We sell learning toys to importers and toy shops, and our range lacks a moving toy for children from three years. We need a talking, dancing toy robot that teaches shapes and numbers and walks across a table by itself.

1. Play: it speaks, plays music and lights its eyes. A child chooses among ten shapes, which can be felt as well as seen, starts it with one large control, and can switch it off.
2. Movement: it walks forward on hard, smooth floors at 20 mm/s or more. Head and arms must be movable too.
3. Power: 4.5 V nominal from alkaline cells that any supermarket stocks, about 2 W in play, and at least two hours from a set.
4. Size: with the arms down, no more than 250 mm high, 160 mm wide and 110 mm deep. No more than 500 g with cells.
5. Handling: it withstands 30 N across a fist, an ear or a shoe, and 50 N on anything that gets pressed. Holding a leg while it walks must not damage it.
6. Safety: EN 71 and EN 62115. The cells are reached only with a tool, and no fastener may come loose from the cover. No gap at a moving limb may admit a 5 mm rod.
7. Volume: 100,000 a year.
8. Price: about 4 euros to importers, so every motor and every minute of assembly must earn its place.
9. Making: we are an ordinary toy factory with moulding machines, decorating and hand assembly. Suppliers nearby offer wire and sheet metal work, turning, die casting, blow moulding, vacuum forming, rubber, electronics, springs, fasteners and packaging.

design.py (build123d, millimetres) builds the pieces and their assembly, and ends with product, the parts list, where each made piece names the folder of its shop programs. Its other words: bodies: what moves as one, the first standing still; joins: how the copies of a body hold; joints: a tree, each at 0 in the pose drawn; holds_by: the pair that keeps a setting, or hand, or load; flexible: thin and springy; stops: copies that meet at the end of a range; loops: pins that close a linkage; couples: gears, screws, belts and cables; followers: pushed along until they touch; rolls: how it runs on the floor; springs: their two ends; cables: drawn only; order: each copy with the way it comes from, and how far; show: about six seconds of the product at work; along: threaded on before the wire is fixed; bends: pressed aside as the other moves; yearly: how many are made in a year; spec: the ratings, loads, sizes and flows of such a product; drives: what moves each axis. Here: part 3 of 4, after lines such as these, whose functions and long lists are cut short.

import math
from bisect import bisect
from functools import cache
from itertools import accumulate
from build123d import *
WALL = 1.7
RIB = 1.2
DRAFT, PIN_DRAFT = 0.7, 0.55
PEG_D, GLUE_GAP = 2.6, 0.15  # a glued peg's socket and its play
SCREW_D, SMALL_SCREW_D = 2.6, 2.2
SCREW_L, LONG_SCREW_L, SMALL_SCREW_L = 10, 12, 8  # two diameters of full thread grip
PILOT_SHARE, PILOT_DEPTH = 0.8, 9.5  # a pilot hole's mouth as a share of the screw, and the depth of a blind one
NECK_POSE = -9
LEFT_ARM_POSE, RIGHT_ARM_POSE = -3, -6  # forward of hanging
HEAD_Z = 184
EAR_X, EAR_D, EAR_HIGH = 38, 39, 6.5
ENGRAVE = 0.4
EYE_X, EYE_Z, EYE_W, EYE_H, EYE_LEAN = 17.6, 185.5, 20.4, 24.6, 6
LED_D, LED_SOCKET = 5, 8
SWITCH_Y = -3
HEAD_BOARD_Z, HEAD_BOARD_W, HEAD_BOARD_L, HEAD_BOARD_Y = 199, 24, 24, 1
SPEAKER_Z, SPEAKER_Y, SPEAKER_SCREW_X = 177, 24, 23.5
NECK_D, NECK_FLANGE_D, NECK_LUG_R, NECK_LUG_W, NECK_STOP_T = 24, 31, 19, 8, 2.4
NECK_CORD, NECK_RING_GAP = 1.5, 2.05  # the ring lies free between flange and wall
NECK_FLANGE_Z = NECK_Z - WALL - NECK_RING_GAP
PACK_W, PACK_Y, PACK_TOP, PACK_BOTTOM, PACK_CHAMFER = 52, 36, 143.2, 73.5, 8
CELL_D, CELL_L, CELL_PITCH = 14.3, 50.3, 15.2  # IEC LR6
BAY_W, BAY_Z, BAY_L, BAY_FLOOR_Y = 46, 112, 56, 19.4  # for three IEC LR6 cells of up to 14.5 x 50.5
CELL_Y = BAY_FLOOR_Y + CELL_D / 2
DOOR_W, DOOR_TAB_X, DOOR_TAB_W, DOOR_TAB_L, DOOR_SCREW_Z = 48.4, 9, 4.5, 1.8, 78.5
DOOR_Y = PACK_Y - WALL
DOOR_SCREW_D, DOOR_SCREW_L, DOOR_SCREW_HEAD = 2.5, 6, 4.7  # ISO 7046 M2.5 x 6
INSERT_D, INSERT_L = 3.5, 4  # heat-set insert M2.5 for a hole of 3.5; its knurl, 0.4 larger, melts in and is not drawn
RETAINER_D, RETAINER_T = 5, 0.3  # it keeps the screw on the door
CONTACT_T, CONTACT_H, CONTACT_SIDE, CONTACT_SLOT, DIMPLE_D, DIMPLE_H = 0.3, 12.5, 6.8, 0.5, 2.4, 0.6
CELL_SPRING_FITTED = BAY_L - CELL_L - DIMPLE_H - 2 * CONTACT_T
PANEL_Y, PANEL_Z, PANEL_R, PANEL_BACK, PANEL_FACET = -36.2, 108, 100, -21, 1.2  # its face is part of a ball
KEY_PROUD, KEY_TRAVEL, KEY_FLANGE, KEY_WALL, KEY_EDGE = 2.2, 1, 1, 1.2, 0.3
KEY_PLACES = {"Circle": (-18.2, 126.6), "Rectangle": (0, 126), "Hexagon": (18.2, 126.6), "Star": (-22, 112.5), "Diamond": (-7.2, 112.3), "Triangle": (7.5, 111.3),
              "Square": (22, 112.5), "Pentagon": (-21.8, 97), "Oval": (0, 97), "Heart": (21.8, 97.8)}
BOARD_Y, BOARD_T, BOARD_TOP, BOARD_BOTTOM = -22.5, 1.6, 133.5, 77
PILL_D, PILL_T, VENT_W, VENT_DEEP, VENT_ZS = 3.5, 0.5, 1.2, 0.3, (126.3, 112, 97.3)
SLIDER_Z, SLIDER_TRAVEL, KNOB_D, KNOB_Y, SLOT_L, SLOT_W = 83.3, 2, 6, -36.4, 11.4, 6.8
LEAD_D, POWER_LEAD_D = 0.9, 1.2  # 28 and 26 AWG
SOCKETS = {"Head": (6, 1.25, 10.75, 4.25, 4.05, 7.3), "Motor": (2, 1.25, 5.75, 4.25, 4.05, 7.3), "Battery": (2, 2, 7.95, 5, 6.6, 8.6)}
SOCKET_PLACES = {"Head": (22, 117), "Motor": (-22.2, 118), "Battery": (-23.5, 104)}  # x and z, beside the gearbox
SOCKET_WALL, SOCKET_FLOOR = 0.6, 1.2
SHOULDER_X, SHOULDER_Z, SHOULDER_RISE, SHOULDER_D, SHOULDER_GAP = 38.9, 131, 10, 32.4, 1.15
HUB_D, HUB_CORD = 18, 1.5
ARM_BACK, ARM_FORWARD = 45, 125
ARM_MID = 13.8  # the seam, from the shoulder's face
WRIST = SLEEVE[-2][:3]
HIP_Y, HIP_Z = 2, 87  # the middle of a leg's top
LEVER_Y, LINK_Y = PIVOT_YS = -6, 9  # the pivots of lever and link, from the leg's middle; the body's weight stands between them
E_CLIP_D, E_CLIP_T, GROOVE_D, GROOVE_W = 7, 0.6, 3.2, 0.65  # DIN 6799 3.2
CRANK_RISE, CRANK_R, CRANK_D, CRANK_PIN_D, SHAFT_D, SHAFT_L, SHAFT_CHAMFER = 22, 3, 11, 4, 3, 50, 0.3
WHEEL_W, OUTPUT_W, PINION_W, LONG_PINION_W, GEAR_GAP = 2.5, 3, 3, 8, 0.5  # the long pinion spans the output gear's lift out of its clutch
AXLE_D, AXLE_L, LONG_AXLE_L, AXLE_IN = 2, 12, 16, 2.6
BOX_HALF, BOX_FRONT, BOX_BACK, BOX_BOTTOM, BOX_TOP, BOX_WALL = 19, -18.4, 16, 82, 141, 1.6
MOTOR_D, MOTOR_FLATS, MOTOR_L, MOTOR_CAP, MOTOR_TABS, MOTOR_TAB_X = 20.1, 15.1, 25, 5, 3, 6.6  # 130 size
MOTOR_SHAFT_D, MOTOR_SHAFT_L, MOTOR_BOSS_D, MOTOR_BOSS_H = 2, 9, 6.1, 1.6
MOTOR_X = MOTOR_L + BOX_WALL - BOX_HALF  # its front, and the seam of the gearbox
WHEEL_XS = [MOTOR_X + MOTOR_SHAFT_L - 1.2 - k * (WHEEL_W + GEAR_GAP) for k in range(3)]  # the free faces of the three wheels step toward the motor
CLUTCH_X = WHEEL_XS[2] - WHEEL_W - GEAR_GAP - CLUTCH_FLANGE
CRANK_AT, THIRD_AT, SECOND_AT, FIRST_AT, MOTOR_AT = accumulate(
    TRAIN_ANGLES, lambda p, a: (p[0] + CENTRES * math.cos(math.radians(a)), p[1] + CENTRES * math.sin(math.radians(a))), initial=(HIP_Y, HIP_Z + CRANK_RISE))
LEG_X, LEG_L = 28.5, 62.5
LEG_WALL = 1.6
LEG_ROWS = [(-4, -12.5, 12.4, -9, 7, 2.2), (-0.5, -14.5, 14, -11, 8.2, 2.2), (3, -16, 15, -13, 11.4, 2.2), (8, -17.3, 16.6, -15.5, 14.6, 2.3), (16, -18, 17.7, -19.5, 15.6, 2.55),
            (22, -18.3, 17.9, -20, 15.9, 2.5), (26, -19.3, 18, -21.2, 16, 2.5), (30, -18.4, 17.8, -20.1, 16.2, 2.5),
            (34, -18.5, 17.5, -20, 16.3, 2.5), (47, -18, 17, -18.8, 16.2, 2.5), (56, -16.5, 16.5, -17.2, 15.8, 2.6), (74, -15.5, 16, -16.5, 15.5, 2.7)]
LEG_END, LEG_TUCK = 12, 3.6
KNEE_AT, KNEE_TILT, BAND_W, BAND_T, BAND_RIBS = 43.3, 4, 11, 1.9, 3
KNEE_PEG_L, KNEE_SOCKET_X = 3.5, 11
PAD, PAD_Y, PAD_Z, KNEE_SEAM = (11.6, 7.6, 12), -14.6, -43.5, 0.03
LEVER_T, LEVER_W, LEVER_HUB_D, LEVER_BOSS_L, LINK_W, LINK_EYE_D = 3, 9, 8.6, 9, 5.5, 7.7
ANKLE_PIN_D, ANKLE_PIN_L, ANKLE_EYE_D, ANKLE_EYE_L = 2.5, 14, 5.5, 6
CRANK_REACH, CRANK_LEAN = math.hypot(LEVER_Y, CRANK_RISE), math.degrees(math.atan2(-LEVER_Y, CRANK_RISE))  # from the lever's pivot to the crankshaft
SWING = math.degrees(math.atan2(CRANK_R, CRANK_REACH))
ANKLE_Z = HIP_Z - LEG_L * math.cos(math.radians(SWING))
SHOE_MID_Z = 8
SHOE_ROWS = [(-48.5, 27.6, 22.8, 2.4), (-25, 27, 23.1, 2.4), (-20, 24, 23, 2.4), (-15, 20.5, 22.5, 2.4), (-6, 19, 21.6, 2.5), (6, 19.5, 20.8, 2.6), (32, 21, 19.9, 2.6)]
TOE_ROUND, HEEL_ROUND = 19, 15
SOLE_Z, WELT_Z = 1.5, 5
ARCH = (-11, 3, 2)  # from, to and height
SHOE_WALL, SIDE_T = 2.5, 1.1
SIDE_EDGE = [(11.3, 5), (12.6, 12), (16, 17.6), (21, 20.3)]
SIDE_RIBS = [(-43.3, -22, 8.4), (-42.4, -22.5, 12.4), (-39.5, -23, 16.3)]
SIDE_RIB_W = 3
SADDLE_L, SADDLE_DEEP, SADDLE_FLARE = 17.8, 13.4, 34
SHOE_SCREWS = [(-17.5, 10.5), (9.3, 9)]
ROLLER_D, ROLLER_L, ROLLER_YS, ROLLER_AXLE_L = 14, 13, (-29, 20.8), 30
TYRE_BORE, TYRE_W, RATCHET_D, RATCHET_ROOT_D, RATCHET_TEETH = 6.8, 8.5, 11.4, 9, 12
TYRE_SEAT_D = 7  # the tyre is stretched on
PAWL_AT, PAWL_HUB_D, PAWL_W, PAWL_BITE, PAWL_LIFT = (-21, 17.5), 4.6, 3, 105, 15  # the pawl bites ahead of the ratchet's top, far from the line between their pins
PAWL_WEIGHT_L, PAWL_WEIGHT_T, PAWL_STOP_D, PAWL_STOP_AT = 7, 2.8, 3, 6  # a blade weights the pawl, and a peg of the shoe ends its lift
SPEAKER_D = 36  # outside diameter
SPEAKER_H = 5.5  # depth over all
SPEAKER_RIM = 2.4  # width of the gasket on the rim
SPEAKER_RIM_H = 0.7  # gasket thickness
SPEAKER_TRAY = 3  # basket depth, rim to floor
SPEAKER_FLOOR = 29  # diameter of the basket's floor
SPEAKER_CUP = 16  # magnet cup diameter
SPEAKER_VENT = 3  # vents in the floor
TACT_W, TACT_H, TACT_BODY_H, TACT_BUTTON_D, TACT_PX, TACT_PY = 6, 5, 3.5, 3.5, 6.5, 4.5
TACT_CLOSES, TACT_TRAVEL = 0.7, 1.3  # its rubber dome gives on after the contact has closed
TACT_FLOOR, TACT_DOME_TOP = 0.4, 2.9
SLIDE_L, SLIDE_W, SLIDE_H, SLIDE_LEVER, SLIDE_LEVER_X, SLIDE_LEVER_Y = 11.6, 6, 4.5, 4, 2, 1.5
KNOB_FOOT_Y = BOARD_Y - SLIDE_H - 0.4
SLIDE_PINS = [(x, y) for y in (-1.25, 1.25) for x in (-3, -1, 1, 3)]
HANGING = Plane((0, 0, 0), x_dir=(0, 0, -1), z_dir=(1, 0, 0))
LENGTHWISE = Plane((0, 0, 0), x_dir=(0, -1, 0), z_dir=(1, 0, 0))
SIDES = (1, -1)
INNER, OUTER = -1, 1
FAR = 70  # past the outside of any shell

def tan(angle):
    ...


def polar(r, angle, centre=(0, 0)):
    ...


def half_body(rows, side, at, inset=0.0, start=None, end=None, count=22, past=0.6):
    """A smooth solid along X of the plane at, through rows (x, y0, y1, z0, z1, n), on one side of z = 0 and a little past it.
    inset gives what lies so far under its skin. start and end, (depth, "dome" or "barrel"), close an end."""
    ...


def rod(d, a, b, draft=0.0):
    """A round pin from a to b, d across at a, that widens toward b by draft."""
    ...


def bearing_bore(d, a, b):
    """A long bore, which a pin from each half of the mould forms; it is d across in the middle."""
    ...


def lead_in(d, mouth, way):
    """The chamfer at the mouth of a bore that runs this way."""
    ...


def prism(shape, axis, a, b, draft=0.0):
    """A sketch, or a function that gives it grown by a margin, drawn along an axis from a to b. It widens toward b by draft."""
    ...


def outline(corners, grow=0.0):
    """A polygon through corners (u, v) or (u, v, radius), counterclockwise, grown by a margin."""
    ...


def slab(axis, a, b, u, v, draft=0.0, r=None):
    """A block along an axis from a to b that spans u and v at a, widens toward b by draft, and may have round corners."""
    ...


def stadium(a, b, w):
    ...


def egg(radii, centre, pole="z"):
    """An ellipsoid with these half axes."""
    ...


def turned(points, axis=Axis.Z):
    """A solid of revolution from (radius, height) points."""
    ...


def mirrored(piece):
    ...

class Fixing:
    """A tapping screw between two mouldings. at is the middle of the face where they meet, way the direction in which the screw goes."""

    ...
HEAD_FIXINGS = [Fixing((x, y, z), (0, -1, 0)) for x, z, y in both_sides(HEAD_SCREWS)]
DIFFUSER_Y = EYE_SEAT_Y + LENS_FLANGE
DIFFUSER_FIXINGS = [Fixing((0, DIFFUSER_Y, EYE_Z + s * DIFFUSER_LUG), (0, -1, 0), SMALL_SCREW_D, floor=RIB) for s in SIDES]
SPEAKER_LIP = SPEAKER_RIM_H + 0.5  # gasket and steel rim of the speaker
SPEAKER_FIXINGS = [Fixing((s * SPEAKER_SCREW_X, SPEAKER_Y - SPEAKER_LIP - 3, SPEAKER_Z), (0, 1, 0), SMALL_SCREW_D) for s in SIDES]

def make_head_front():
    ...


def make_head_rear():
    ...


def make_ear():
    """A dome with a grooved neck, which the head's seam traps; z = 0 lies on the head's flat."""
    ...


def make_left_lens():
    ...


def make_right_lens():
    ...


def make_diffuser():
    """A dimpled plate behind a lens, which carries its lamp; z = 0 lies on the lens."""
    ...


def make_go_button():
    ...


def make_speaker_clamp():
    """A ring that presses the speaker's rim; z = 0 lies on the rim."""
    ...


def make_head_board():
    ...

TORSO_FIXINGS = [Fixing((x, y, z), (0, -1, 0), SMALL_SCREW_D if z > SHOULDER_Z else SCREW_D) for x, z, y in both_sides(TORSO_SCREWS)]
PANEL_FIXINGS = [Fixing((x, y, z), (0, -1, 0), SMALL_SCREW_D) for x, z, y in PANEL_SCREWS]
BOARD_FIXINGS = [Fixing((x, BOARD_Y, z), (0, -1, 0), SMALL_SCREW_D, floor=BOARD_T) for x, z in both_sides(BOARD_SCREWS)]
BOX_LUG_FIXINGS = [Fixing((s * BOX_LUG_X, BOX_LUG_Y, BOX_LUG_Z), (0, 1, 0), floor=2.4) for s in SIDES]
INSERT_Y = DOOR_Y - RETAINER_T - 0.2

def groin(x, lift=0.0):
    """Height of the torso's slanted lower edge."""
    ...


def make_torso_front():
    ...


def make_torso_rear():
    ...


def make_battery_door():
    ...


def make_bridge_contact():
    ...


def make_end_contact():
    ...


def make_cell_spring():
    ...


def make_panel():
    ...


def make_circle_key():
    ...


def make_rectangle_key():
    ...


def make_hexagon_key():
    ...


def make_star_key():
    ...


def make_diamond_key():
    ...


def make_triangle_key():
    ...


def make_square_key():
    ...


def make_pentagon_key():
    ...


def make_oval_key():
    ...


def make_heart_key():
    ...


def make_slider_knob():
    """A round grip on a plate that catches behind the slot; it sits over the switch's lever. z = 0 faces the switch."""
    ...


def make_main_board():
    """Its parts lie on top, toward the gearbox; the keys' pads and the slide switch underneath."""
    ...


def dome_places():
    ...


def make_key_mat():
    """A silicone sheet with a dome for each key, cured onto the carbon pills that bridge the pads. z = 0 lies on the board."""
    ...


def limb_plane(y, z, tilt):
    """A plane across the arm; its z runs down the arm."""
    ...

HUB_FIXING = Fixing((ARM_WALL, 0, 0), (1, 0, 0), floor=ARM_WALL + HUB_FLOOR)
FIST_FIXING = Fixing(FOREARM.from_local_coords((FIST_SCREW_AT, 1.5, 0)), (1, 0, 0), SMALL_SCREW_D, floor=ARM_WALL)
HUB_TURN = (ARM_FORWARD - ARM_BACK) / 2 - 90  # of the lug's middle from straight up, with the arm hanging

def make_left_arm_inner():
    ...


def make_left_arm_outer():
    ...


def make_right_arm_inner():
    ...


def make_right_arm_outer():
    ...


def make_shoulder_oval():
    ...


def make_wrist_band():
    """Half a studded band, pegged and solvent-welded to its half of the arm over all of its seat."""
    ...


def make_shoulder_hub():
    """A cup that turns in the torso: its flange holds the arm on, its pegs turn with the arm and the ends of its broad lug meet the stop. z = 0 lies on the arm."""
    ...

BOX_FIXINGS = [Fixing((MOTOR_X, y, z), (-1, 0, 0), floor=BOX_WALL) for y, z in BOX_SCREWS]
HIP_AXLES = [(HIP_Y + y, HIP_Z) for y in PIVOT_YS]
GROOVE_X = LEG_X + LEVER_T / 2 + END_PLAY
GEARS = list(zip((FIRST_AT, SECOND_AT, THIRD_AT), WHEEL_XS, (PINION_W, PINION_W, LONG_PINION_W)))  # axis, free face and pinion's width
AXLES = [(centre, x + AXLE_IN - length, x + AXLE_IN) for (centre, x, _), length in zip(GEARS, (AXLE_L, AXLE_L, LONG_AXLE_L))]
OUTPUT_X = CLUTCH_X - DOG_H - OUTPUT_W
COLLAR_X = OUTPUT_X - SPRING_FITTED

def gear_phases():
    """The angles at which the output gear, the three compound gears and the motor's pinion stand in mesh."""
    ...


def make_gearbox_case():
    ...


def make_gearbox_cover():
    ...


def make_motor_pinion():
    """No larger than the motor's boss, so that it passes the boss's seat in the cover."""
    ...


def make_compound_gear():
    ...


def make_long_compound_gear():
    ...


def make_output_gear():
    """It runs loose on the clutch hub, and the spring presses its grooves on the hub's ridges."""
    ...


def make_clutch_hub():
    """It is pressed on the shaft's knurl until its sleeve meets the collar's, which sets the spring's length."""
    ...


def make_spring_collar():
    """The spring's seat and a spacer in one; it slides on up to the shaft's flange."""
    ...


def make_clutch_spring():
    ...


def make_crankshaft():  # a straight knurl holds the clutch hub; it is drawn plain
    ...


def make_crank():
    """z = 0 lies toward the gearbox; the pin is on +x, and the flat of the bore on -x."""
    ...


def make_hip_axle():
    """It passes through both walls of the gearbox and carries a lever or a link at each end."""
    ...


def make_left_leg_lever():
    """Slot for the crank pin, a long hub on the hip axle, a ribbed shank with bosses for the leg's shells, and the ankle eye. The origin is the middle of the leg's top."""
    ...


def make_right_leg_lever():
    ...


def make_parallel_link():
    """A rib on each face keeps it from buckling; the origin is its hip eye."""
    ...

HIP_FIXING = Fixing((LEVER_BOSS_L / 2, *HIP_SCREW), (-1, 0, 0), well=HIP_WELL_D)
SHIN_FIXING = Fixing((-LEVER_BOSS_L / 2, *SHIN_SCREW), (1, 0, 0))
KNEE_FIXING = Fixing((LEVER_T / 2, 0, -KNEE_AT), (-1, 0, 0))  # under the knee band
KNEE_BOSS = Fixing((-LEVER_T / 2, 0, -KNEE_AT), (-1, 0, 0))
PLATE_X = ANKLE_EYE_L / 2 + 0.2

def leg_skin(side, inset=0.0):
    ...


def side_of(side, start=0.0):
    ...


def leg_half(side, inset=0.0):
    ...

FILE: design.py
def leg_cuts():
    """The top is open inside the torso; the foot's ankle plates come in through a slot."""
    top = [(x - LEG_X, groin(x, LEG_TUCK) - HIP_Z) for x in (0, FAR)] + [(-LEG_X, FAR)]
    return [prism(outline(top), "y", -FAR, FAR), slab("x", -PLATE_X - WALL - 0.8, PLATE_X + WALL + 0.8, (LEVER_Y - 7, FAR), (-FAR * 2, -LEG_L + 2))]


def knee_socket():
    return rod(PEG_D, (-KNEE_SOCKET_X, 0, -KNEE_AT), (-FAR, 0, -KNEE_AT), DRAFT)


@cache
def make_left_leg_outer():
    with BuildPart() as leg:
        add(leg_half(OUTER))
        add(leg_half(OUTER, LEG_WALL) - [HIP_FIXING.tube(20), KNEE_FIXING.tube(20)], mode=Mode.SUBTRACT)
        add([HIP_FIXING.well(20), KNEE_FIXING.well(20), *leg_cuts()], mode=Mode.SUBTRACT)
    return leg.part


@cache
def make_left_leg_inner():
    with BuildPart() as leg:
        add(leg_half(INNER))
        add(leg_half(INNER, LEG_WALL) - [SHIN_FIXING.tube(20), KNEE_BOSS.boss(22)], mode=Mode.SUBTRACT)
        add([SHIN_FIXING.well(20), knee_socket(), *leg_cuts()], mode=Mode.SUBTRACT)
    return leg.part


def make_right_leg_outer():
    return mirrored(make_left_leg_outer())


def make_right_leg_inner():
    return mirrored(make_left_leg_inner())


@cache
def knee_band(side):
    """Half a ribbed strap with half the knee pad, on a peg that is glued into the leg."""
    (_, *above), (_, *below) = LEG_ROWS[-4:-2]
    girth = [0.3 * a + 0.7 * b for a, b in zip(above[:4], below[:4])]
    steps = 4 * BAND_RIBS
    rows = []
    for k in range(steps + 1):
        out = BAND_T - (0.7 if k in (0, steps) else 0.25 if k % 4 == 0 else 0.05 if k % 2 else 0)
        rows.append((BAND_W * (k / steps - 0.5), *(g + math.copysign(out, g) for g in girth), above[4]))
    skin = girth[3 if side == OUTER else 2]
    hole, floor = (KNEE_FIXING.well_d, LEVER_T / 2 + WALL) if side == OUTER else (PEG_D, KNEE_SOCKET_X)
    peg = hole + 2 * tan(DRAFT) * (abs(skin) - KNEE_PEG_L - floor) - GLUE_GAP
    with BuildPart() as band:
        add(Pos(0, 0, -KNEE_AT) * Rot(KNEE_TILT, 0, 0) * half_body(rows, side, HANGING, count=19, past=1.5))
        add(egg(PAD, (0, PAD_Y, PAD_Z)))
        add(side_of(side, side * KNEE_SEAM), mode=Mode.INTERSECT)
        add(leg_skin(side, -0.08), mode=Mode.SUBTRACT)
        add(rod(peg, (skin - side * KNEE_PEG_L, 0, -KNEE_AT), (skin + side * 0.7, 0, -KNEE_AT), DRAFT))
        if side == OUTER:
            add(rod(peg - 2 * RIB, (0, 0, -KNEE_AT), (skin, 0, -KNEE_AT)), mode=Mode.SUBTRACT)
    return band.part


def make_left_knee_outer():
    return knee_band(OUTER)


def make_left_knee_inner():
    return knee_band(INNER)


def make_right_knee_outer():
    return mirrored(knee_band(OUTER))


def make_right_knee_inner():
    return mirrored(knee_band(INNER))


# ================================================================ shoes
SHOE_FIXINGS = [Fixing((0, y, z), (-1, 0, 0), SMALL_SCREW_D) for y, z in SHOE_SCREWS]
SHOE_PINS = [(y, ROLLER_D / 2) for y in ROLLER_YS] + [PAWL_AT]
ANKLE_PINS = [(y, ANKLE_Z) for y in PIVOT_YS]


@cache
def shoe_skin(inset=0.0):
    """The +x half of a shoe, before its sole is flattened."""
    rows = [(-y, SHOE_MID_Z - h, SHOE_MID_Z + h, -w, w, n) for y, h, w, n in SHOE_ROWS[::-1]]
    return half_body([(x, -z1, -z0, *rest) for x, z0, z1, *rest in rows], 1, LENGTHWISE, inset, (HEEL_ROUND, "dome"), (TOE_ROUND, "dome"), count=30)


def above_sole(lift, start=0.0):
    a, b, h = ARCH
    corners = [(-FAR, SOLE_Z), (a - 2.5, SOLE_Z), (a + 1.5, SOLE_Z + h), (b - 1.5, SOLE_Z + h), (b, SOLE_Z), (FAR, SOLE_Z), (FAR, FAR), (-FAR, FAR)]
    return prism(lambda g: outline(corners, g - lift), "x", start, FAR / 2, -DRAFT)


def saddle(grow):
    """The notch in which the leg rocks."""
    def profile(g):
        w, low, rise = SADDLE_L + grow + g, ANKLE_Z - SADDLE_DEEP - grow - g, 20
        return outline([(-w + 0.2, low, 14 + grow + g), (w - 0.2, low, 14 + grow + g), (w, ANKLE_Z + 3), (w + rise * tan(SADDLE_FLARE), ANKLE_Z + rise), (-w - rise * tan(SADDLE_FLARE), ANKLE_Z + rise), (-w, ANKLE_Z + 3)])
    return prism(profile, "x", -2, FAR / 2, DRAFT)


def side_region(grow):
    """Where the white side lies on the shoe: a wing toward the toe, and all of the heel."""
    (x, _), (end, top), front = SIDE_EDGE[0], SIDE_EDGE[-1], -SADDLE_L - 2.2
    with BuildSketch() as wing:
        with BuildLine():
            Spline((x - 0.3 - grow, 2), *[(u - grow, v + grow) for u, v in SIDE_EDGE], tangents=((0.1, 1), (1, 0.15)))
            Polyline((end - grow, top + grow), (FAR, top + grow + 1), (FAR, 2), (x - 0.3 - grow, 2))
        make_face()
    behind = [(front, 1), (FAR, 1), (FAR, FAR), (0, FAR), (0, top + 0.2), (front, top + 0.2)]
    region = prism(wing.sketch, "y", -FAR, 5) + prism(lambda g: outline(behind, grow + g), "x", -3, FAR / 2, DRAFT)
    return region & slab("x", -4, FAR / 2 - 1, (-2 * FAR, 2 * FAR), (WELT_Z + 0.2 - grow, 2 * FAR), DRAFT)


def roller_windows():
    return [slab("x", -1, ROLLER_L / 2 + 0.8, (y - 6.3, y + 6.3), (-1, 4.5), -DRAFT) for y in ROLLER_YS]


def pawl_stop():
    """A peg over the pawl's blade: however the robot is tumbled, the pawl drops back."""
    above = (PAWL_WEIGHT_T + PAWL_STOP_D) / 2 + (1.5 * ROLLER_L - 2) * tan(DRAFT)
    y, z = polar(math.hypot(PAWL_STOP_AT, above), 180 - PAWL_LIFT - math.degrees(math.atan2(above, PAWL_STOP_AT)), PAWL_AT)
    return rod(PAWL_STOP_D, (2, y, z), (FAR / 2, y, z), DRAFT)

@cache
def make_left_shoe_half():
    """Toe cap and sole, with a recess for the white side, sockets for the axles and the pawl's stop."""
    with BuildPart() as room:
        add(shoe_skin(SHOE_WALL) & above_sole(WALL, -0.4))
        add([rod(AXLE_D + 2.3, (ROLLER_L / 2 + 0.25, y, z), (FAR / 2, y, z), DRAFT) - rod(AXLE_D + 0.02, (ROLLER_AXLE_L / 2 + 0.2, y, z), (0, y, z), PIN_DRAFT)
             - lead_in(AXLE_D + 0.1, (ROLLER_L / 2 + 0.25, y, z), (1, 0, 0)) for y, z in SHOE_PINS], mode=Mode.SUBTRACT)
        add(pawl_stop(), mode=Mode.SUBTRACT)
    with BuildPart() as shoe:
        add(shoe_skin() & above_sole(0))
        add(side_region(0.1) - shoe_skin(SIDE_T + 0.08), mode=Mode.SUBTRACT)
        add(slab("x", -1, SIDE_EDGE[0][0] + 1, (-FAR, -20), (WELT_Z + 0.1, WELT_Z + 0.6), PIN_DRAFT) - shoe_skin(ENGRAVE), mode=Mode.SUBTRACT)  # welt line round the toe
        add(room.part, mode=Mode.SUBTRACT)
        add(saddle(0) + (saddle(SIDE_T + 0.3) & side_region(0.2)), mode=Mode.SUBTRACT)
        add([rod(f.tube_d + 0.8, f.along(-5), f.along(-FAR)) for f in SHOE_FIXINGS], mode=Mode.SUBTRACT)
        add(roller_windows(), mode=Mode.SUBTRACT)
    return shoe.part


def make_right_shoe_half():
    return mirrored(make_left_shoe_half())


def ankle_plate():
    return outline([(LEVER_Y - 4.5, ANKLE_Z - SADDLE_DEEP - 4), (LINK_Y + 6, ANKLE_Z - SADDLE_DEEP - 4), (LINK_Y + 3.2, ANKLE_Z + 3.2, 3), (LEVER_Y - 3.2, ANKLE_Z + 3.2, 3)])


def ankle_sockets():
    return [rod(ANKLE_PIN_D + 0.02, (ANKLE_PIN_L / 2 + 0.1, y, z), (0, y, z)) + lead_in(ANKLE_PIN_D, (PLATE_X, y, z), (1, 0, 0)) for y, z in ANKLE_PINS]


@cache
def shoe_side(screwed_from_here):
    """The white side and heel with the saddle, the ankle plate, and either the screws' wells or their bosses."""
    posts = [f.tube(30) if screwed_from_here else rod(2 * f.d + 0.4, f.at, f.along(-30), DRAFT) for f in SHOE_FIXINGS]
    if not screwed_from_here:  # a web ties the rear boss to the saddle
        y, z = SHOE_SCREWS[1]
        posts[1] += prism(lambda g: stadium((y, z), (y - 0.4, z + 1.3), 4.2 + 2 * g), "x", 0, 30, DRAFT)
    plate = prism(ankle_plate(), "x", PLATE_X, PLATE_X + WALL)
    with BuildPart() as side:
        add(shoe_skin() & side_region(0))
        add(shoe_skin(-ENGRAVE) & Part() + [prism(stadium((a, z), (b, z), SIDE_RIB_W), "x", SIDE_EDGE[0][0], FAR) for a, b, z in SIDE_RIBS] - shoe_skin(SIDE_T / 2))
        add(shoe_skin(SIDE_T) - [saddle(SIDE_T + 0.2), *posts], mode=Mode.SUBTRACT)
        add(saddle(0) - plate, mode=Mode.SUBTRACT)
        add(plate & saddle(0.5))
        add([rod(ANKLE_PIN_D + 2.2, (ANKLE_PIN_L / 2 + RIB, y, z), (PLATE_X + 0.5, y, z), DRAFT) for y, z in ANKLE_PINS])
        add(ankle_sockets(), mode=Mode.SUBTRACT)
        add([p & shoe_skin(SIDE_T / 2) for p in posts])
        add([f.well(30) if screwed_from_here else rod(PILOT_SHARE * f.d, f.along(1), f.along(-17), -PIN_DRAFT) for f in SHOE_FIXINGS], mode=Mode.SUBTRACT)
        add(side_of(1), mode=Mode.INTERSECT)
    return side.part


def make_left_shoe_outer():
    return shoe_side(False)


def make_left_shoe_inner():
    return mirrored(shoe_side(True))


def make_right_shoe_outer():
    return mirrored(shoe_side(False))


def make_right_shoe_inner():
    return shoe_side(True)


def ratchet_outline():
    step = 360 / RATCHET_TEETH
    with BuildSketch() as ratchet:
        Polygon(*[p for k in range(RATCHET_TEETH) for p in (polar(RATCHET_D / 2, PAWL_BITE + k * step), polar(RATCHET_D / 2 - 0.1, PAWL_BITE + k * step + 4), polar(RATCHET_ROOT_D / 2, PAWL_BITE + (k + 1) * step - 1))], align=None)
    return ratchet.sketch


def roller_bore():
    return bearing_bore(AXLE_D + 0.15, (ROLLER_L / 2 + 1, 0, 0), (-ROLLER_L / 2 - 1, 0, 0))


@cache
def make_ratchet_roller():
    shoulder, teeth = TYRE_W - ROLLER_L / 2 + 0.3, ROLLER_L / 2 - PAWL_W + 0.2
    with BuildPart() as roller:
        add(rod(TYRE_SEAT_D, (-ROLLER_L / 2, 0, 0), (shoulder, 0, 0), PIN_DRAFT))
        chamfer(roller.edges().sort_by(Axis.X)[0], 0.4)
        add(rod(RATCHET_ROOT_D - 0.4, (shoulder, 0, 0), (teeth, 0, 0), DRAFT))
        add(prism(ratchet_outline(), "x", teeth, ROLLER_L / 2))
        add(roller_bore(), mode=Mode.SUBTRACT)
    return roller.part


@cache
def make_tyre():
    with BuildPart() as tyre:
        Cylinder(ROLLER_D / 2, TYRE_W, rotation=(0, 90, 0))
        fillet(tyre.edges().filter_by(GeomType.CIRCLE), 0.8)
        add(rod(TYRE_BORE, (-FAR, 0, 0), (FAR, 0, 0)), mode=Mode.SUBTRACT)
    return tyre.part


@cache
def make_heel_roller():
    r, w, hub = ROLLER_D / 2, 5, AXLE_D / 2 + 1.3
    half = [(AXLE_D / 2 + 0.1, ROLLER_L / 2), (hub, ROLLER_L / 2), (hub + 0.1, 0.8), (r - 1.7, 0.8), (r - 1.6, w), (r - 0.5, w), (r - 0.05, w - 0.5)]
    return turned(half + [(r, 0)] + [(a, -b) for a, b in half[::-1]], Axis.X)


@cache
def make_pawl():
    """It hangs on its pin, which is left dry, and the blade's weight drops it into the ratchet; the origin is the pin."""
    wheel = (ROLLER_YS[0] - PAWL_AT[0], ROLLER_D / 2 - PAWL_AT[1])
    tip = polar(RATCHET_ROOT_D / 2 + 0.1, PAWL_BITE - 2.5, wheel)
    with BuildPart() as pawl:
        add(rod(PAWL_HUB_D, (-ROLLER_L / 2, 0, 0), (ROLLER_L / 2, 0, 0), DRAFT))
        corners = [tip, polar(RATCHET_D / 2 + 0.8, PAWL_BITE - 26, wheel), (0.8, -1.6), (-PAWL_WEIGHT_L, 0), polar(RATCHET_D / 2 + 2.2, PAWL_BITE - 1, wheel)]
        add(prism(outline(corners), "x", ROLLER_L / 2 - PAWL_W, ROLLER_L / 2))
        add(prism(lambda g: stadium((0, 0), (-PAWL_WEIGHT_L, 0), PAWL_WEIGHT_T + 2 * g), "x", -ROLLER_L / 2, ROLLER_L / 2, DRAFT))
        add(roller_bore(), mode=Mode.SUBTRACT)
    return pawl.part


# ================================================================ bought parts
def screw(d, length):
    """Pan head with a cross recess; the shank points to -z."""
    r, high = 0.95 * d, 0.8 * d
    tip = [(0, -length), (0.1 * d, -length), (d / 2, 0.8 * d - length)]
    with BuildPart() as part:
        add(turned([*tip, (d / 2, 0), (r, 0), (r, 0.55 * high), (0.64 * d, high), (0, high)]))
        with Locations((0, 0, high)):
            Box(d, 0.22 * d, high, mode=Mode.SUBTRACT)
            Box(0.22 * d, d, high, mode=Mode.SUBTRACT)
    return part.part


def make_screw():
    return screw(SCREW_D, SCREW_L)


def make_long_screw():
    return screw(SCREW_D, LONG_SCREW_L)


def make_small_screw():
    return screw(SMALL_SCREW_D, SMALL_SCREW_L)


def make_e_clip():
    """DIN 6799; it is open toward -y."""
    with BuildPart() as clip:
        with BuildSketch():
            Circle(E_CLIP_D / 2)
            Circle(GROOVE_D / 2, mode=Mode.SUBTRACT)
            Rectangle(0.85 * GROOVE_D, E_CLIP_D, align=(Align.CENTER, Align.MAX), mode=Mode.SUBTRACT)
        extrude(amount=E_CLIP_T)
    return clip.part


def make_contact_pill():
    with BuildPart() as pill:
        Cylinder(PILL_D / 2, PILL_T, align=(Align.CENTER, Align.CENTER, Align.MIN))
    return pill.part


def plug_section(name, play):
    """A plug with the rib that keys it, or the room for it."""
    _, _, length, width, *_ = SOCKETS[name]
    x, y = length / 2 - SOCKET_WALL + play, width / 2 - SOCKET_WALL + play
    return outline([(-x, -y), (x, -y), (x, y), (0.6 + play, y), (0.6 + play, width / 2 + play), (-0.6 - play, width / 2 + play), (-0.6 - play, y), (-x, y)])


def socket(name):
    """z = 0 lies on the board. The contacts are not drawn"""
    _, _, length, width, height, _ = SOCKETS[name]
    with BuildPart() as housing:
        Box(length, width, height, align=(Align.CENTER, Align.CENTER, Align.MIN))
        add(prism(plug_section(name, -0.015), "z", SOCKET_FLOOR, height), mode=Mode.SUBTRACT)
    return housing.part


def plug(name):
    with BuildPart() as housing:
        add(prism(plug_section(name, 0), "z", SOCKET_FLOOR, SOCKETS[name][-1]))
        chamfer(housing.faces().sort_by(Axis.Z)[0].edges(), 0.2)
    return housing.part


def make_head_socket():
    return socket("Head")


def make_motor_socket():
    return socket("Motor")


def make_battery_socket():
    return socket("Battery")


def make_head_plug():
    return plug("Head")


def make_motor_plug():
    return plug("Motor")


def make_battery_plug():
    return plug("Battery")


def make_door_screw():
    r, head = DOOR_SCREW_D / 2, DOOR_SCREW_HEAD / 2
    with BuildPart() as part:
        add(turned([(0, -DOOR_SCREW_L), (r, -DOOR_SCREW_L), (r, r - head), (head, 0), (0, 0)]))
        Box(2 * r, 0.44 * r, 1.6, mode=Mode.SUBTRACT)
        Box(0.44 * r, 2 * r, 1.6, mode=Mode.SUBTRACT)
    return part.part


def threaded_ring(d, length):
    """It lies under z = 0, on the door's screw."""
    with BuildPart() as ring:
        Cylinder(d / 2, length, align=(Align.CENTER, Align.CENTER, Align.MAX))
        Hole(DOOR_SCREW_D / 2)
    return ring.part


def make_insert():
    return threaded_ring(INSERT_D, INSERT_L)


def make_retainer():
    return threaded_ring(RETAINER_D, RETAINER_T)


def dowel(d, length):
    with BuildPart() as pin:
        Cylinder(d / 2, length, align=(Align.CENTER, Align.CENTER, Align.MIN))
        chamfer(pin.edges().filter_by(GeomType.CIRCLE), 0.1 * d)
    return pin.part


def make_gear_axle():
    return dowel(AXLE_D, AXLE_L)


def make_long_gear_axle():
    return dowel(AXLE_D, LONG_AXLE_L)


def make_roller_axle():
    return dowel(AXLE_D, ROLLER_AXLE_L)


def make_ankle_pin():
    return dowel(ANKLE_PIN_D, ANKLE_PIN_L)


def o_ring(bore, cord):
    with BuildPart() as ring:
        Torus((bore + cord) / 2, cord / 2)
    return ring.part


def make_shoulder_ring():
    return o_ring(HUB_D, HUB_CORD)


def make_neck_ring():
    return o_ring(NECK_D, NECK_CORD)


def make_cell():
    r, can = CELL_D / 2, CELL_L - 1.2
    return turned([(0, 0), (r - 0.4, 0), (r, 0.5), (r, can - 0.5), (r - 0.4, can), (2.55, can), (2.55, CELL_L), (0, CELL_L)])


def make_led():
    with BuildPart() as led:
        add(turned([(0, 0), (LED_D / 2 + 0.4, 0), (LED_D / 2 + 0.4, 1), (LED_D / 2, 1), (LED_D / 2, 8.6), (0, 8.6)]))
        fillet(led.edges().sort_by(Axis.Z)[-1], LED_D / 2 - 0.1)
        with Locations((-1.25, 0, -2), (1.25, 0, -2)):
            Box(0.5, 0.5, 4)
    return led.part


def make_motor():
    with BuildPart() as motor:
        for less, top, length in ((0, 0, MOTOR_L - MOTOR_CAP), (1, MOTOR_CAP - MOTOR_L, MOTOR_CAP)):  # can and end cap
            with BuildSketch(Plane.XY.offset(top)):
                Circle((MOTOR_D - less) / 2)
                Rectangle(MOTOR_D + 1, MOTOR_FLATS - less, mode=Mode.INTERSECT)
            extrude(amount=-length)
        fillet(motor.faces().sort_by(Axis.Z)[-1].edges(), 0.9)
        add(rod(MOTOR_BOSS_D, (0, 0, -MOTOR_L - MOTOR_TABS / 2), (0, 0, MOTOR_BOSS_H)))
        add(rod(MOTOR_SHAFT_D + 0.04, (0, 0, -MOTOR_BOSS_H - 1), (0, 0, MOTOR_BOSS_H)), mode=Mode.SUBTRACT)
        with Locations(*[(s * MOTOR_TAB_X, 0, -MOTOR_L - MOTOR_TABS / 2) for s in SIDES]):
            Box(0.4, 2, MOTOR_TABS)
    return motor.part


def make_motor_shaft():
    with BuildPart() as shaft:
        add(rod(MOTOR_SHAFT_D, (0, 0, -MOTOR_BOSS_H - 0.9), (0, 0, MOTOR_SHAFT_L)))
        chamfer(shaft.edges().sort_by(Axis.Z)[-1], 0.2)
    return shaft.part


def make_speaker_basket():
    a, b, g = SPEAKER_D / 2 - SPEAKER_RIM - 0.8, SPEAKER_FLOOR / 2, -SPEAKER_RIM_H
    with BuildPart() as basket:
        with BuildSketch(Plane.XZ):  # 0.5 mm sheet, pressed to a tray with a flat rim
            with BuildLine():
                Polyline((0, -SPEAKER_TRAY), (b, -SPEAKER_TRAY), (a, g), (SPEAKER_D / 2, g), (SPEAKER_D / 2, g - 0.5), (a + 0.5, g - 0.5), (b + 0.4, -SPEAKER_TRAY - 0.5), (0, -SPEAKER_TRAY - 0.5), close=True)
            make_face()
        revolve(axis=Axis.Z)
        with PolarLocations((SPEAKER_CUP + SPEAKER_FLOOR) / 4, 6):
            Cylinder(SPEAKER_VENT / 2, 100, mode=Mode.SUBTRACT)
        with Locations((0, 0, -SPEAKER_H)):
            Cylinder(SPEAKER_CUP / 2, SPEAKER_H - SPEAKER_TRAY, align=(Align.CENTER, Align.CENTER, Align.MIN))  # the magnet in its cup
        fillet(basket.edges().group_by(Axis.Z)[0], 0.5)
    return basket.part


def make_speaker_cone():
    a, g, c = SPEAKER_D / 2 - SPEAKER_RIM, -SPEAKER_RIM_H, SPEAKER_CUP * 0.36
    roll, low = 0.07 * SPEAKER_D, -SPEAKER_TRAY + 0.6
    with BuildPart() as cone:
        with BuildSketch(Plane.XZ):  # rim, roll, cone and dome: one curve drawn twice, 0.25 mm apart
            with BuildLine():
                for up in (0, 0.25):
                    Line((a - 0.02, g + up), (a - 0.8, g + up))
                    ThreePointArc((a - 0.8, g + up), (a - 0.8 - roll / 2, g + up + 0.1 * roll), (a - 0.8 - roll, g + up))
                    Line((a - 0.8 - roll, g + up), (c, low + up))
                    ThreePointArc((c, low + up), (c / 2, low + up + 0.19 * c), (0, low + up + 0.25 * c))
                Line((a - 0.02, g), (a - 0.02, g + 0.25))
                Line((0, low + 0.25 * c), (0, low + 0.25 * c + 0.25))
            make_face()
        revolve(axis=Axis.Z)
    return cone.part


def make_speaker_gasket():
    with BuildPart() as gasket:
        Cylinder(SPEAKER_D / 2, SPEAKER_RIM_H, align=(Align.CENTER, Align.CENTER, Align.MAX))
        Cylinder(SPEAKER_D / 2 - SPEAKER_RIM, SPEAKER_RIM_H, align=(Align.CENTER, Align.CENTER, Align.MAX), mode=Mode.SUBTRACT)
    return gasket.part


def make_speaker_terminals():
    wide = (SPEAKER_FLOOR - SPEAKER_CUP) / 2 - 0.6
    with BuildPart() as terminals:
        with Locations((0, -(SPEAKER_FLOOR + SPEAKER_CUP) / 4, -SPEAKER_TRAY - 0.5)):
            Box(SPEAKER_CUP * 0.38, wide, 0.6, align=(Align.CENTER, Align.CENTER, Align.MAX))
        with Locations((-SPEAKER_CUP * 0.1, -(SPEAKER_FLOOR + SPEAKER_CUP) / 4, -SPEAKER_TRAY - 1.1), (SPEAKER_CUP * 0.1, -(SPEAKER_FLOOR + SPEAKER_CUP) / 4, -SPEAKER_TRAY - 1.1)):
            Cylinder(min(wide, SPEAKER_CUP * 0.2) * 0.4, 0.2, align=(Align.CENTER, Align.CENTER, Align.MAX))  # solder
    return terminals.part


def make_go_switch():
    with BuildPart() as switch:
        Box(TACT_W, TACT_W, TACT_BODY_H, align=(Align.CENTER, Align.CENTER, Align.MIN))
        add(rod(TACT_BUTTON_D + 0.2, (0, 0, TACT_FLOOR), (0, 0, TACT_H)), mode=Mode.SUBTRACT)
        with Locations((0, 0, -1.1)), GridLocations(TACT_PX, TACT_PY, 2, 2):
            Box(0.6, 0.7, 4.8)
    return switch.part


def make_go_switch_dome():
    r, top, pill = TACT_BUTTON_D / 2, TACT_DOME_TOP, TACT_FLOOR + TACT_CLOSES
    return turned([(0, top), (0, pill), (0.6, pill), (0.6, top - 0.6), (0.9, top - 0.6), (r - 0.3, TACT_FLOOR), (r, TACT_FLOOR), (1.1, top)])


def make_go_switch_button():
    with BuildPart() as button:
        add(rod(TACT_BUTTON_D, (0, 0, TACT_DOME_TOP), (0, 0, TACT_H)))
        chamfer(button.edges().sort_by(Axis.Z)[-1], 0.15)
    return button.part


def make_slide_switch():
    with BuildPart() as switch:
        Box(SLIDE_L, SLIDE_W, SLIDE_H, align=(Align.CENTER, Align.CENTER, Align.MIN))
        with Locations((0, 0, SLIDE_H)):
            Box(SLIDE_LEVER_X + 2 * SLIDER_TRAVEL, SLIDE_LEVER_Y + 0.2, 2, mode=Mode.SUBTRACT)
        with Locations((0, 0, SLIDE_H / 2 + 0.5)):
            Box(SLIDE_L - 1, SLIDE_W - 1, 2.1, mode=Mode.SUBTRACT)
        with Locations(*[(x, y, -1.4) for x, y in SLIDE_PINS]):
            Box(0.6, 0.4, 2.8)
    return switch.part


def make_slide_switch_lever():
    with BuildPart() as lever:
        with Locations((0, 0, SLIDE_H / 2 + 0.5)):
            Box(SLIDE_L - 1.2 - 2 * SLIDER_TRAVEL, SLIDE_W - 1.1, 2)
            Box(SLIDE_LEVER_X, SLIDE_LEVER_Y, SLIDE_LEVER + SLIDE_H / 2 - 0.5, align=(Align.CENTER, Align.CENTER, Align.MIN))
    return lever.part


# ================================================================ where everything stands
def at(origin, z, x=None):
    return Plane(origin, x_dir=x, z_dir=z).location


def on_axis(x, centre, way, angle=0.0):
    """A gear's place on an axis along x, turned so that its +x points at angle from +y."""
    return at((x, *centre), (way, 0, 0), (0, *polar(1, angle)))


def spot(place, *point):
    return list((place * Pos(*point)).position)


def flip(point, hand):
    return [hand * point[0], *point[1:]]


def seat(fixing, frame=Location(), hand=1):
    """The place of a fixing's screw, in a left or a mirrored right frame."""
    return frame * at(flip(list(fixing.along(-fixing.floor)), hand), flip(list(-fixing.way), hand))


HANDS = {1: "left", -1: "right"}
HEAD = Rot(0, 0, NECK_POSE)
SHOULDERS = {s: Pos(s * SHOULDER_X, 0, SHOULDER_Z) * Rot(0, -s * SHOULDER_RISE, 0) for s in SIDES}
ARM_POSES = {1: LEFT_ARM_POSE, -1: RIGHT_ARM_POSE}
ARMS = {s: SHOULDERS[s] * Rot(-ARM_POSES[s], 0, 0) for s in SIDES}
LEGS = {s: Pos(s * LEG_X, *HIP_AXLES[0]) * Rot(-s * SWING, 0, 0) * Pos(0, -LEVER_Y, 0) for s in SIDES}
LINKS = {s: Pos(s * LEG_X, *HIP_AXLES[1]) * Rot(-s * SWING, 0, 0) for s in SIDES}
SHOES = {s: Pos(s * LEG_X, HIP_Y - s * LEG_L * math.sin(math.radians(SWING)), 0) for s in SIDES}
CUFFS = {s: ARMS[s] * Pos((s - 1) * ARM_MID, 0, 0) * limb_plane(*WRIST).location for s in SIDES}
PHASES = gear_phases()
CHEST = {y: at((0, y, SLIDER_Z), (0, -1, 0), (1, 0, 0)) for y in (BOARD_Y, KNOB_FOOT_Y)}
GO_SWITCH = HEAD * Pos(0, SWITCH_Y, HEAD_BOARD_Z + BOARD_T)
SPEAKER = HEAD * at((0, SPEAKER_Y, SPEAKER_Z), (0, 1, 0), (1, 0, 0))
MOTOR = on_axis(MOTOR_X, MOTOR_AT, 1)
MAT = at((0, BOARD_Y, PANEL_Z), (0, -1, 0), (1, 0, 0))
BOARD_BACK = BOARD_Y + BOARD_T
PLUGS = {name: at((x, BOARD_BACK, z), (0, 1, 0), (0, 0, math.copysign(1, x))) for name, (x, z) in SOCKET_PLACES.items()}
CELLS = [(CELL_PITCH, 1), (0, -1), (-CELL_PITCH, 1)]  # x, and the way its plus points
CELL_FOOT = BAY_L / 2 - CONTACT_T


def bay_end(s, x):
    return at((x, BAY_FLOOR_Y, BAY_Z + s * BAY_L / 2), (0, 0, -s), (-s, 0, 0))


def cell_spring(x, way, rise=0.0):
    return at((x, CELL_Y, BAY_Z - way * (CELL_FOOT - rise)), (0, 0, way))


def oval_place(s):
    return ARMS[s] * Rot(0, 0, 90 - 90 * s)


if __name__ == "__main__":
    common_screw, small_screw, long_screw = make_screw(), make_small_screw(), make_long_screw()
    assembly = Compound(children=[
        Location() * make_torso_rear(),  # Torso rear-1
        Location() * make_torso_front(),  # Torso front-1
        *[seat(f) * small_screw for f in TORSO_FIXINGS[:2]],  # Collar screw
        *[seat(f) * common_screw for f in TORSO_FIXINGS[2:]],  # Torso screw
        Location() * make_battery_door(),  # Battery door-1
        at((0, PACK_Y, DOOR_SCREW_Z), (0, 1, 0)) * make_door_screw(),  # Door screw-1
        at((0, DOOR_Y, DOOR_SCREW_Z), (0, 1, 0)) * make_retainer(),  # Screw retainer-1
        at((0, INSERT_Y, DOOR_SCREW_Z), (0, 1, 0)) * make_insert(),  # Door insert-1
        *[bay_end(s, s * CELL_PITCH) * make_end_contact() for s in SIDES],  # End contact
        *[bay_end(s, -s * CELL_PITCH / 2) * make_bridge_contact() for s in SIDES],  # Bridge contact
        *[cell_spring(*cell) * make_cell_spring() for cell in CELLS],  # Cell spring
        *[cell_spring(*cell, CELL_SPRING_FITTED) * make_cell() for cell in CELLS],  # Cell
        Location() * make_panel(),  # Panel-1
        *[seat(f) * small_screw for f in PANEL_FIXINGS],  # Panel screw
        Location() * make_circle_key(),  # Circle key-1
        Location() * make_rectangle_key(),  # Rectangle key-1
        Location() * make_hexagon_key(),  # Hexagon key-1
        Location() * make_star_key(),  # Star key-1
        Location() * make_diamond_key(),  # Diamond key-1
        Location() * make_triangle_key(),  # Triangle key-1
        Location() * make_square_key(),  # Square key-1
        Location() * make_pentagon_key(),  # Pentagon key-1
        Location() * make_oval_key(),  # Oval key-1
        Location() * make_heart_key(),  # Heart key-1
        MAT * make_key_mat(),  # Key mat-1
        *[MAT * dome * Pos(0, 0, KEY_TRAVEL) * make_contact_pill() for dome in dome_places()],  # Contact pill
        at((0, BOARD_Y, PANEL_Z), (0, 1, 0), (1, 0, 0)) * make_main_board(),  # Main board-1
        *[seat(f) * small_screw for f in BOARD_FIXINGS],  # Board screw
        PLUGS["Head"] * make_head_socket(),  # Head socket-1
        PLUGS["Head"] * make_head_plug(),  # Head plug-1
        PLUGS["Motor"] * make_motor_socket(),  # Motor socket-1
        PLUGS["Motor"] * make_motor_plug(),  # Motor plug-1
        PLUGS["Battery"] * make_battery_socket(),  # Battery socket-1
        PLUGS["Battery"] * make_battery_plug(),  # Battery plug-1
        CHEST[BOARD_Y] * make_slide_switch(),  # Slide switch-1
        CHEST[BOARD_Y] * make_slide_switch_lever(),  # Slide switch lever-1
        CHEST[KNOB_FOOT_Y] * make_slider_knob(),  # Slider knob-1
        HEAD * make_head_front(),  # Head front-1
        HEAD * make_head_rear(),  # Head rear-1
        *[seat(f, HEAD) * common_screw for f in HEAD_FIXINGS],  # Head screw
        *[HEAD * at((s * EAR_X, 0, HEAD_Z), (s, 0, 0), (0, s, 0)) * make_ear() for s in SIDES],  # Ear
        HEAD * make_left_lens(),  # Left lens-1
        HEAD * make_right_lens(),  # Right lens-1
        *[HEAD * at((s * EYE_X, DIFFUSER_Y, EYE_Z), (0, 1, 0), (-s, 0, 0)) * make_diffuser() for s in SIDES],  # Diffuser
        *[seat(f, HEAD) * small_screw for f in DIFFUSER_FIXINGS],  # Diffuser screw
        *[HEAD * at((s * EYE_X, DIFFUSER_Y + RIB + LED_SOCKET + 1, EYE_Z), (0, -1, 0), (1, 0, 0)) * make_led() for s in SIDES],  # Eye LED
        SPEAKER * make_speaker_basket(),  # Speaker basket-1
        SPEAKER * make_speaker_cone(),  # Speaker cone-1
        SPEAKER * make_speaker_gasket(),  # Speaker gasket-1
        SPEAKER * make_speaker_terminals(),  # Speaker terminals-1
        HEAD * at((0, SPEAKER_Y - SPEAKER_LIP, SPEAKER_Z), (0, -1, 0), (1, 0, 0)) * make_speaker_clamp(),  # Speaker clamp-1
        *[seat(f, HEAD) * small_screw for f in SPEAKER_FIXINGS],  # Speaker screw
        HEAD * Pos(0, HEAD_BOARD_Y, HEAD_BOARD_Z) * make_head_board(),  # Head board-1
        GO_SWITCH * make_go_switch(),  # GO switch-1
        GO_SWITCH * make_go_switch_dome(),  # GO switch dome-1
        GO_SWITCH * make_go_switch_button(),  # GO switch button-1
        HEAD * make_go_button(),  # GO button-1
        Pos(0, 0, NECK_FLANGE_Z + NECK_CORD / 2) * make_neck_ring(),  # Neck friction ring-1
        ARMS[1] * make_left_arm_inner(),  # Left arm inner-1
        ARMS[1] * make_left_arm_outer(),  # Left arm outer-1
        ARMS[-1] * make_right_arm_inner(),  # Right arm inner-1
        ARMS[-1] * make_right_arm_outer(),  # Right arm outer-1
        *[oval_place(s) * make_shoulder_oval() for s in SIDES],  # Shoulder oval
        *[CUFFS[s] * Rot(0, 0, 90 - 90 * s * side) * make_wrist_band() for s in SIDES for side in (OUTER, INNER)],  # Wrist band
        *[ARMS[s] * Rot(HUB_TURN, 0, 0) * at((0, 0, 0), (s, 0, 0), (0, s, 0)) * make_shoulder_hub() for s in SIDES],  # Shoulder hub
        *[ARMS[s] * at((-s * SHOULDER_GAP / 2, 0, 0), (s, 0, 0)) * make_shoulder_ring() for s in SIDES],  # Shoulder friction ring
        *[seat(HUB_FIXING, ARMS[s], s) * long_screw for s in SIDES],  # Shoulder screw
        *[seat(FIST_FIXING, ARMS[s], s) * small_screw for s in SIDES],  # Fist screw
        Location() * make_gearbox_case(),  # Gearbox case-1
        Location() * make_gearbox_cover(),  # Gearbox cover-1
        *[seat(f) * common_screw for f in BOX_FIXINGS],  # Gearbox screw
        *[seat(f) * common_screw for f in BOX_LUG_FIXINGS],  # Mounting screw
        MOTOR * make_motor(),  # Motor-1
        MOTOR * make_motor_shaft(),  # Motor shaft-1
        on_axis(MOTOR_X + MOTOR_SHAFT_L - 2 * WHEEL_W, MOTOR_AT, 1, PHASES[4]) * make_motor_pinion(),  # Motor pinion-1
        *[on_axis(x, centre, -1, phase) * make_compound_gear() for (centre, x, _), phase in zip(GEARS[:2], PHASES[3:1:-1])],  # Compound gear
        on_axis(WHEEL_XS[2], THIRD_AT, -1, PHASES[1]) * make_long_compound_gear(),  # Long compound gear-1
        *[on_axis(x, centre, 1) * make_gear_axle() for centre, x, _ in AXLES[:2]],  # Gear axle
        on_axis(AXLES[2][1], THIRD_AT, 1) * make_long_gear_axle(),  # Long gear axle-1
        on_axis(0, CRANK_AT, 1, -CRANK_LEAN) * make_crankshaft(),  # Crankshaft-1
        on_axis(CLUTCH_X, CRANK_AT, 1) * make_clutch_hub(),  # Clutch hub-1
        on_axis(OUTPUT_X, CRANK_AT, 1) * make_output_gear(),  # Output gear-1
        on_axis(COLLAR_X, CRANK_AT, 1) * make_clutch_spring(),  # Clutch spring-1
        on_axis(COLLAR_X, CRANK_AT, 1) * make_spring_collar(),  # Spring collar-1
        *[on_axis(s * (BOX_HALF + 0.2), CRANK_AT, s, 90 - 90 * s - CRANK_LEAN) * make_crank() for s in SIDES],  # Crank

        *[on_axis(0, centre, 1) * make_hip_axle() for centre in HIP_AXLES],  # Hip axle
        LEGS[1] * make_left_leg_lever(),  # Left leg lever-1
        LEGS[-1] * make_right_leg_lever(),  # Right leg lever-1
        *[LINKS[s] * make_parallel_link() for s in SIDES],  # Parallel link
        *[on_axis(s * GROOVE_X, centre, s, 90 - 90 * s) * make_e_clip() for s in SIDES for centre in HIP_AXLES],  # Hip clip
        LEGS[1] * make_left_leg_outer(),  # Left leg outer-1
        LEGS[1] * make_left_leg_inner(),  # Left leg inner-1
        LEGS[-1] * make_right_leg_outer(),  # Right leg outer-1
        LEGS[-1] * make_right_leg_inner(),  # Right leg inner-1
        *[seat(HIP_FIXING, LEGS[s], s) * common_screw for s in SIDES],  # Hip screw
        *[seat(SHIN_FIXING, LEGS[s], s) * common_screw for s in SIDES],  # Shin screw
        *[seat(KNEE_FIXING, LEGS[s], s) * long_screw for s in SIDES],  # Knee screw
        LEGS[1] * make_left_knee_outer(),  # Left knee outer-1
        LEGS[1] * make_left_knee_inner(),  # Left knee inner-1
        LEGS[-1] * make_right_knee_outer(),  # Right knee outer-1
        LEGS[-1] * make_right_knee_inner(),  # Right knee inner-1
        *[SHOES[s] * make_left_shoe_half() for s in SIDES],  # Left shoe half
        *[SHOES[s] * make_right_shoe_half() for s in SIDES],  # Right shoe half
        SHOES[1] * make_left_shoe_outer(),  # Left shoe outer-1
        SHOES[1] * make_left_shoe_inner(),  # Left shoe inner-1
        SHOES[-1] * make_right_shoe_outer(),  # Right shoe outer-1
        SHOES[-1] * make_right_shoe_inner(),  # Right shoe inner-1
        *[seat(f, SHOES[s], -s) * small_screw for s in SIDES for f in SHOE_FIXINGS],  # Shoe screw
        *[SHOES[s] * on_axis(-ANKLE_PIN_L / 2, pin, 1) * make_ankle_pin() for s in SIDES for pin in ANKLE_PINS],  # Ankle pin
        *[SHOES[s] * on_axis(-ROLLER_AXLE_L / 2, pin, 1) * make_roller_axle() for s in SIDES for pin in SHOE_PINS],  # Roller axle
        *[SHOES[s] * Pos(0, *SHOE_PINS[0]) * make_ratchet_roller() for s in SIDES],  # Ratchet roller
        *[SHOES[s] * Pos((TYRE_W - ROLLER_L) / 2 + 0.3, *SHOE_PINS[0]) * make_tyre() for s in SIDES],  # Tyre
        *[SHOES[s] * Pos(0, *SHOE_PINS[1]) * make_heel_roller() for s in SIDES],  # Heel roller
        *[SHOES[s] * Pos(0, *PAWL_AT) * make_pawl() for s in SIDES],  # Pawl
    ])


# ================================================================ the product
WHITE, TURQUOISE = "#f1f1f3 plastic", "#4fbfd2 plastic"
X, Y, Z = [1, 0, 0], [0, 1, 0], [0, 0, 1]
KEYS = [f"{name} key" for name in KEY_PLACES]
NUMBERS = {1: 1, -1: 2}  # the copy of a piece on the left and on the right


def made(names, material, finish):
    return {name: {"folder": name.lower().replace(" ", "_"), "material": material, "finish": finish} for name in names}


def handed(*names):
    return [f"{hand} {name}" for hand in ("Left", "Right") for name in names]


def copies(name, *numbers):
    return [f"{name}-{n}" for n in numbers]


def of_side(s, name, each=1):
    """The copies of a piece that belong to one side."""
    return copies(name, *range((NUMBERS[s] - 1) * each + 1, NUMBERS[s] * each + 1))


def own(s, name):
    return f"{HANDS[s].title()} {name}-1"


def heading(place, *way):
    return [round(b - a, 5) for a, b in zip(spot(place, 0, 0, 0), spot(place, *way))]


def put(names, way=None, travel=40, **more):
    names = [names] if isinstance(names, str) else names
    return {"put": names, **({"from": way, "travel": travel} if way else {}), **more}


def group(name, *steps):
    return {"group": name, "steps": list(steps)}


def minus(way):
    return [-v for v in way]


def leg_order(s):
    """A shoe is closed round its rollers and the lower ends of lever and link; then the leg's inner half goes on."""
    out, hand = [s, 0, 0], HANDS[s]
    first, second = (of_side(s, f"{h} shoe half") for h in ("Left", "Right")[::s])
    return [group(f"{hand} wheel", put(of_side(s, "Ratchet roller")), put(of_side(s, "Tyre"), minus(X), 15)),
            group(f"{hand} leg", put(first), put(own(s, "shoe outer"), out), put(of_side(s, "Roller axle", 3) + of_side(s, "Ankle pin", 2), minus(out)),
                  put(f"@{hand} wheel", minus(out)), put(of_side(s, "Heel roller") + of_side(s, "Pawl"), minus(out)),
                  put([own(s, "leg lever"), *of_side(s, "Parallel link")], minus(out)), put(second, minus(out)), put(own(s, "shoe inner"), minus(out)),
                  put(of_side(s, "Shoe screw", 2), minus(out)), put(own(s, "leg inner"), minus(out)), put(of_side(s, "Shin screw"), minus(out)), put(own(s, "knee inner"), minus(out)))]


def hip_order(s):
    out = [s, 0, 0]
    return [put(f"@{HANDS[s]} leg", out, 60), put(of_side(s, "Hip clip", 2), Z, 6), put(own(s, "leg outer"), out),
            put(of_side(s, "Hip screw") + of_side(s, "Knee screw"), out), put(own(s, "knee outer"), out)]


def arm_order(s):
    out = heading(ARMS[s], s, 0, 0)
    return group(f"{HANDS[s]} arm", put(own(s, "arm inner")), put(own(s, "arm outer"), out), put(of_side(s, "Fist screw"), minus(out)), put(of_side(s, "Shoulder oval"), out, 15),
                 *[put(band, way, 15) for band, way in zip(of_side(s, "Wrist band", 2), (out, minus(out)))], put(f"@{HANDS[s]} hub", minus(out), 15), put(of_side(s, "Shoulder screw"), minus(out)))


def hinge(name, on, moves, place, axis=X, **more):
    return {"name": name, "type": "hinge", "on": on, "moves": moves, "at": list(place), "axis": axis, **more}


def limb_joints(s):
    hand, swing = HANDS[s], math.degrees(math.asin(CRANK_R / CRANK_REACH))
    stride = [round(s * SWING - swing, 2), round(s * SWING + swing, 2)]
    return [hinge(f"{hand} shoulder", "torso", f"{hand} arm", spot(ARMS[s], 0, 0, 0), heading(ARMS[s], -1, 0, 0), range=[-ARM_BACK - ARM_POSES[s], ARM_FORWARD - ARM_POSES[s]],
                  holds_by=[*of_side(s, "Shoulder friction ring"), "Torso front-1"]),
            hinge(f"{hand} hip", "torso", f"{hand} leg", spot(LEGS[s], 0, LEVER_Y, 0), range=stride),
            hinge(f"{hand} ankle", f"{hand} leg", f"{hand} foot", spot(LEGS[s], 0, LEVER_Y, -LEG_L), range=minus(stride[::-1])),
            hinge(f"{hand} link", "torso", f"{hand} link", spot(LINKS[s], 0, 0, 0), range=stride),
            hinge(f"{hand} toe roller", f"{hand} foot", f"{hand} toe roller", spot(SHOES[s], 0, *SHOE_PINS[0])),
            hinge(f"{hand} heel roller", f"{hand} foot", f"{hand} heel roller", spot(SHOES[s], 0, *SHOE_PINS[1])),
            hinge(f"{hand} pawl", f"{hand} foot", f"{hand} pawl", spot(SHOES[s], 0, *PAWL_AT), range=[-PAWL_LIFT, 0])]


def limb_bodies(s):
    hand = HANDS[s]
    return {f"{hand} arm": [own(s, "arm inner"), own(s, "arm outer"), *of_side(s, "Wrist band", 2)] + [c for n in ("Shoulder oval", "Shoulder hub", "Shoulder friction ring", "Shoulder screw", "Fist screw") for c in of_side(s, n)],
            f"{hand} leg": [own(s, n) for n in ("leg outer", "leg inner", "knee outer", "knee inner", "leg lever")] + [c for n in ("Hip screw", "Shin screw", "Knee screw") for c in of_side(s, n)],
            f"{hand} link": of_side(s, "Parallel link"),
            f"{hand} foot": [own(s, "shoe outer"), own(s, "shoe inner"), *of_side(s, "Left shoe half"), *of_side(s, "Right shoe half"), *of_side(s, "Shoe screw", 2), *of_side(s, "Ankle pin", 2), *of_side(s, "Roller axle", 3)],
            f"{hand} toe roller": of_side(s, "Ratchet roller") + of_side(s, "Tyre"), f"{hand} heel roller": of_side(s, "Heel roller"), f"{hand} pawl": of_side(s, "Pawl")}


def wire(colour, *points, d=LEAD_D):
    """A stranded lead through points (body, place, way); those in the head turn with it. Without a way it heads from the point before to the next."""
    places = [spot(HEAD if body == "head" else Location(), *point) for body, point, _ in points]
    ways = [list((Vector(places[min(k + 1, len(places) - 1)]) - Vector(places[max(k - 1, 0)])).normalized()) for k in range(len(places))]
    return {"d": d, "finish": f"{colour} plastic", "through": [[body, place, held or way] for (body, _, held), place, way in zip(points, places, ways)]}


def on(body, *points, way=None):
    return [(body, point, way) for point in points]
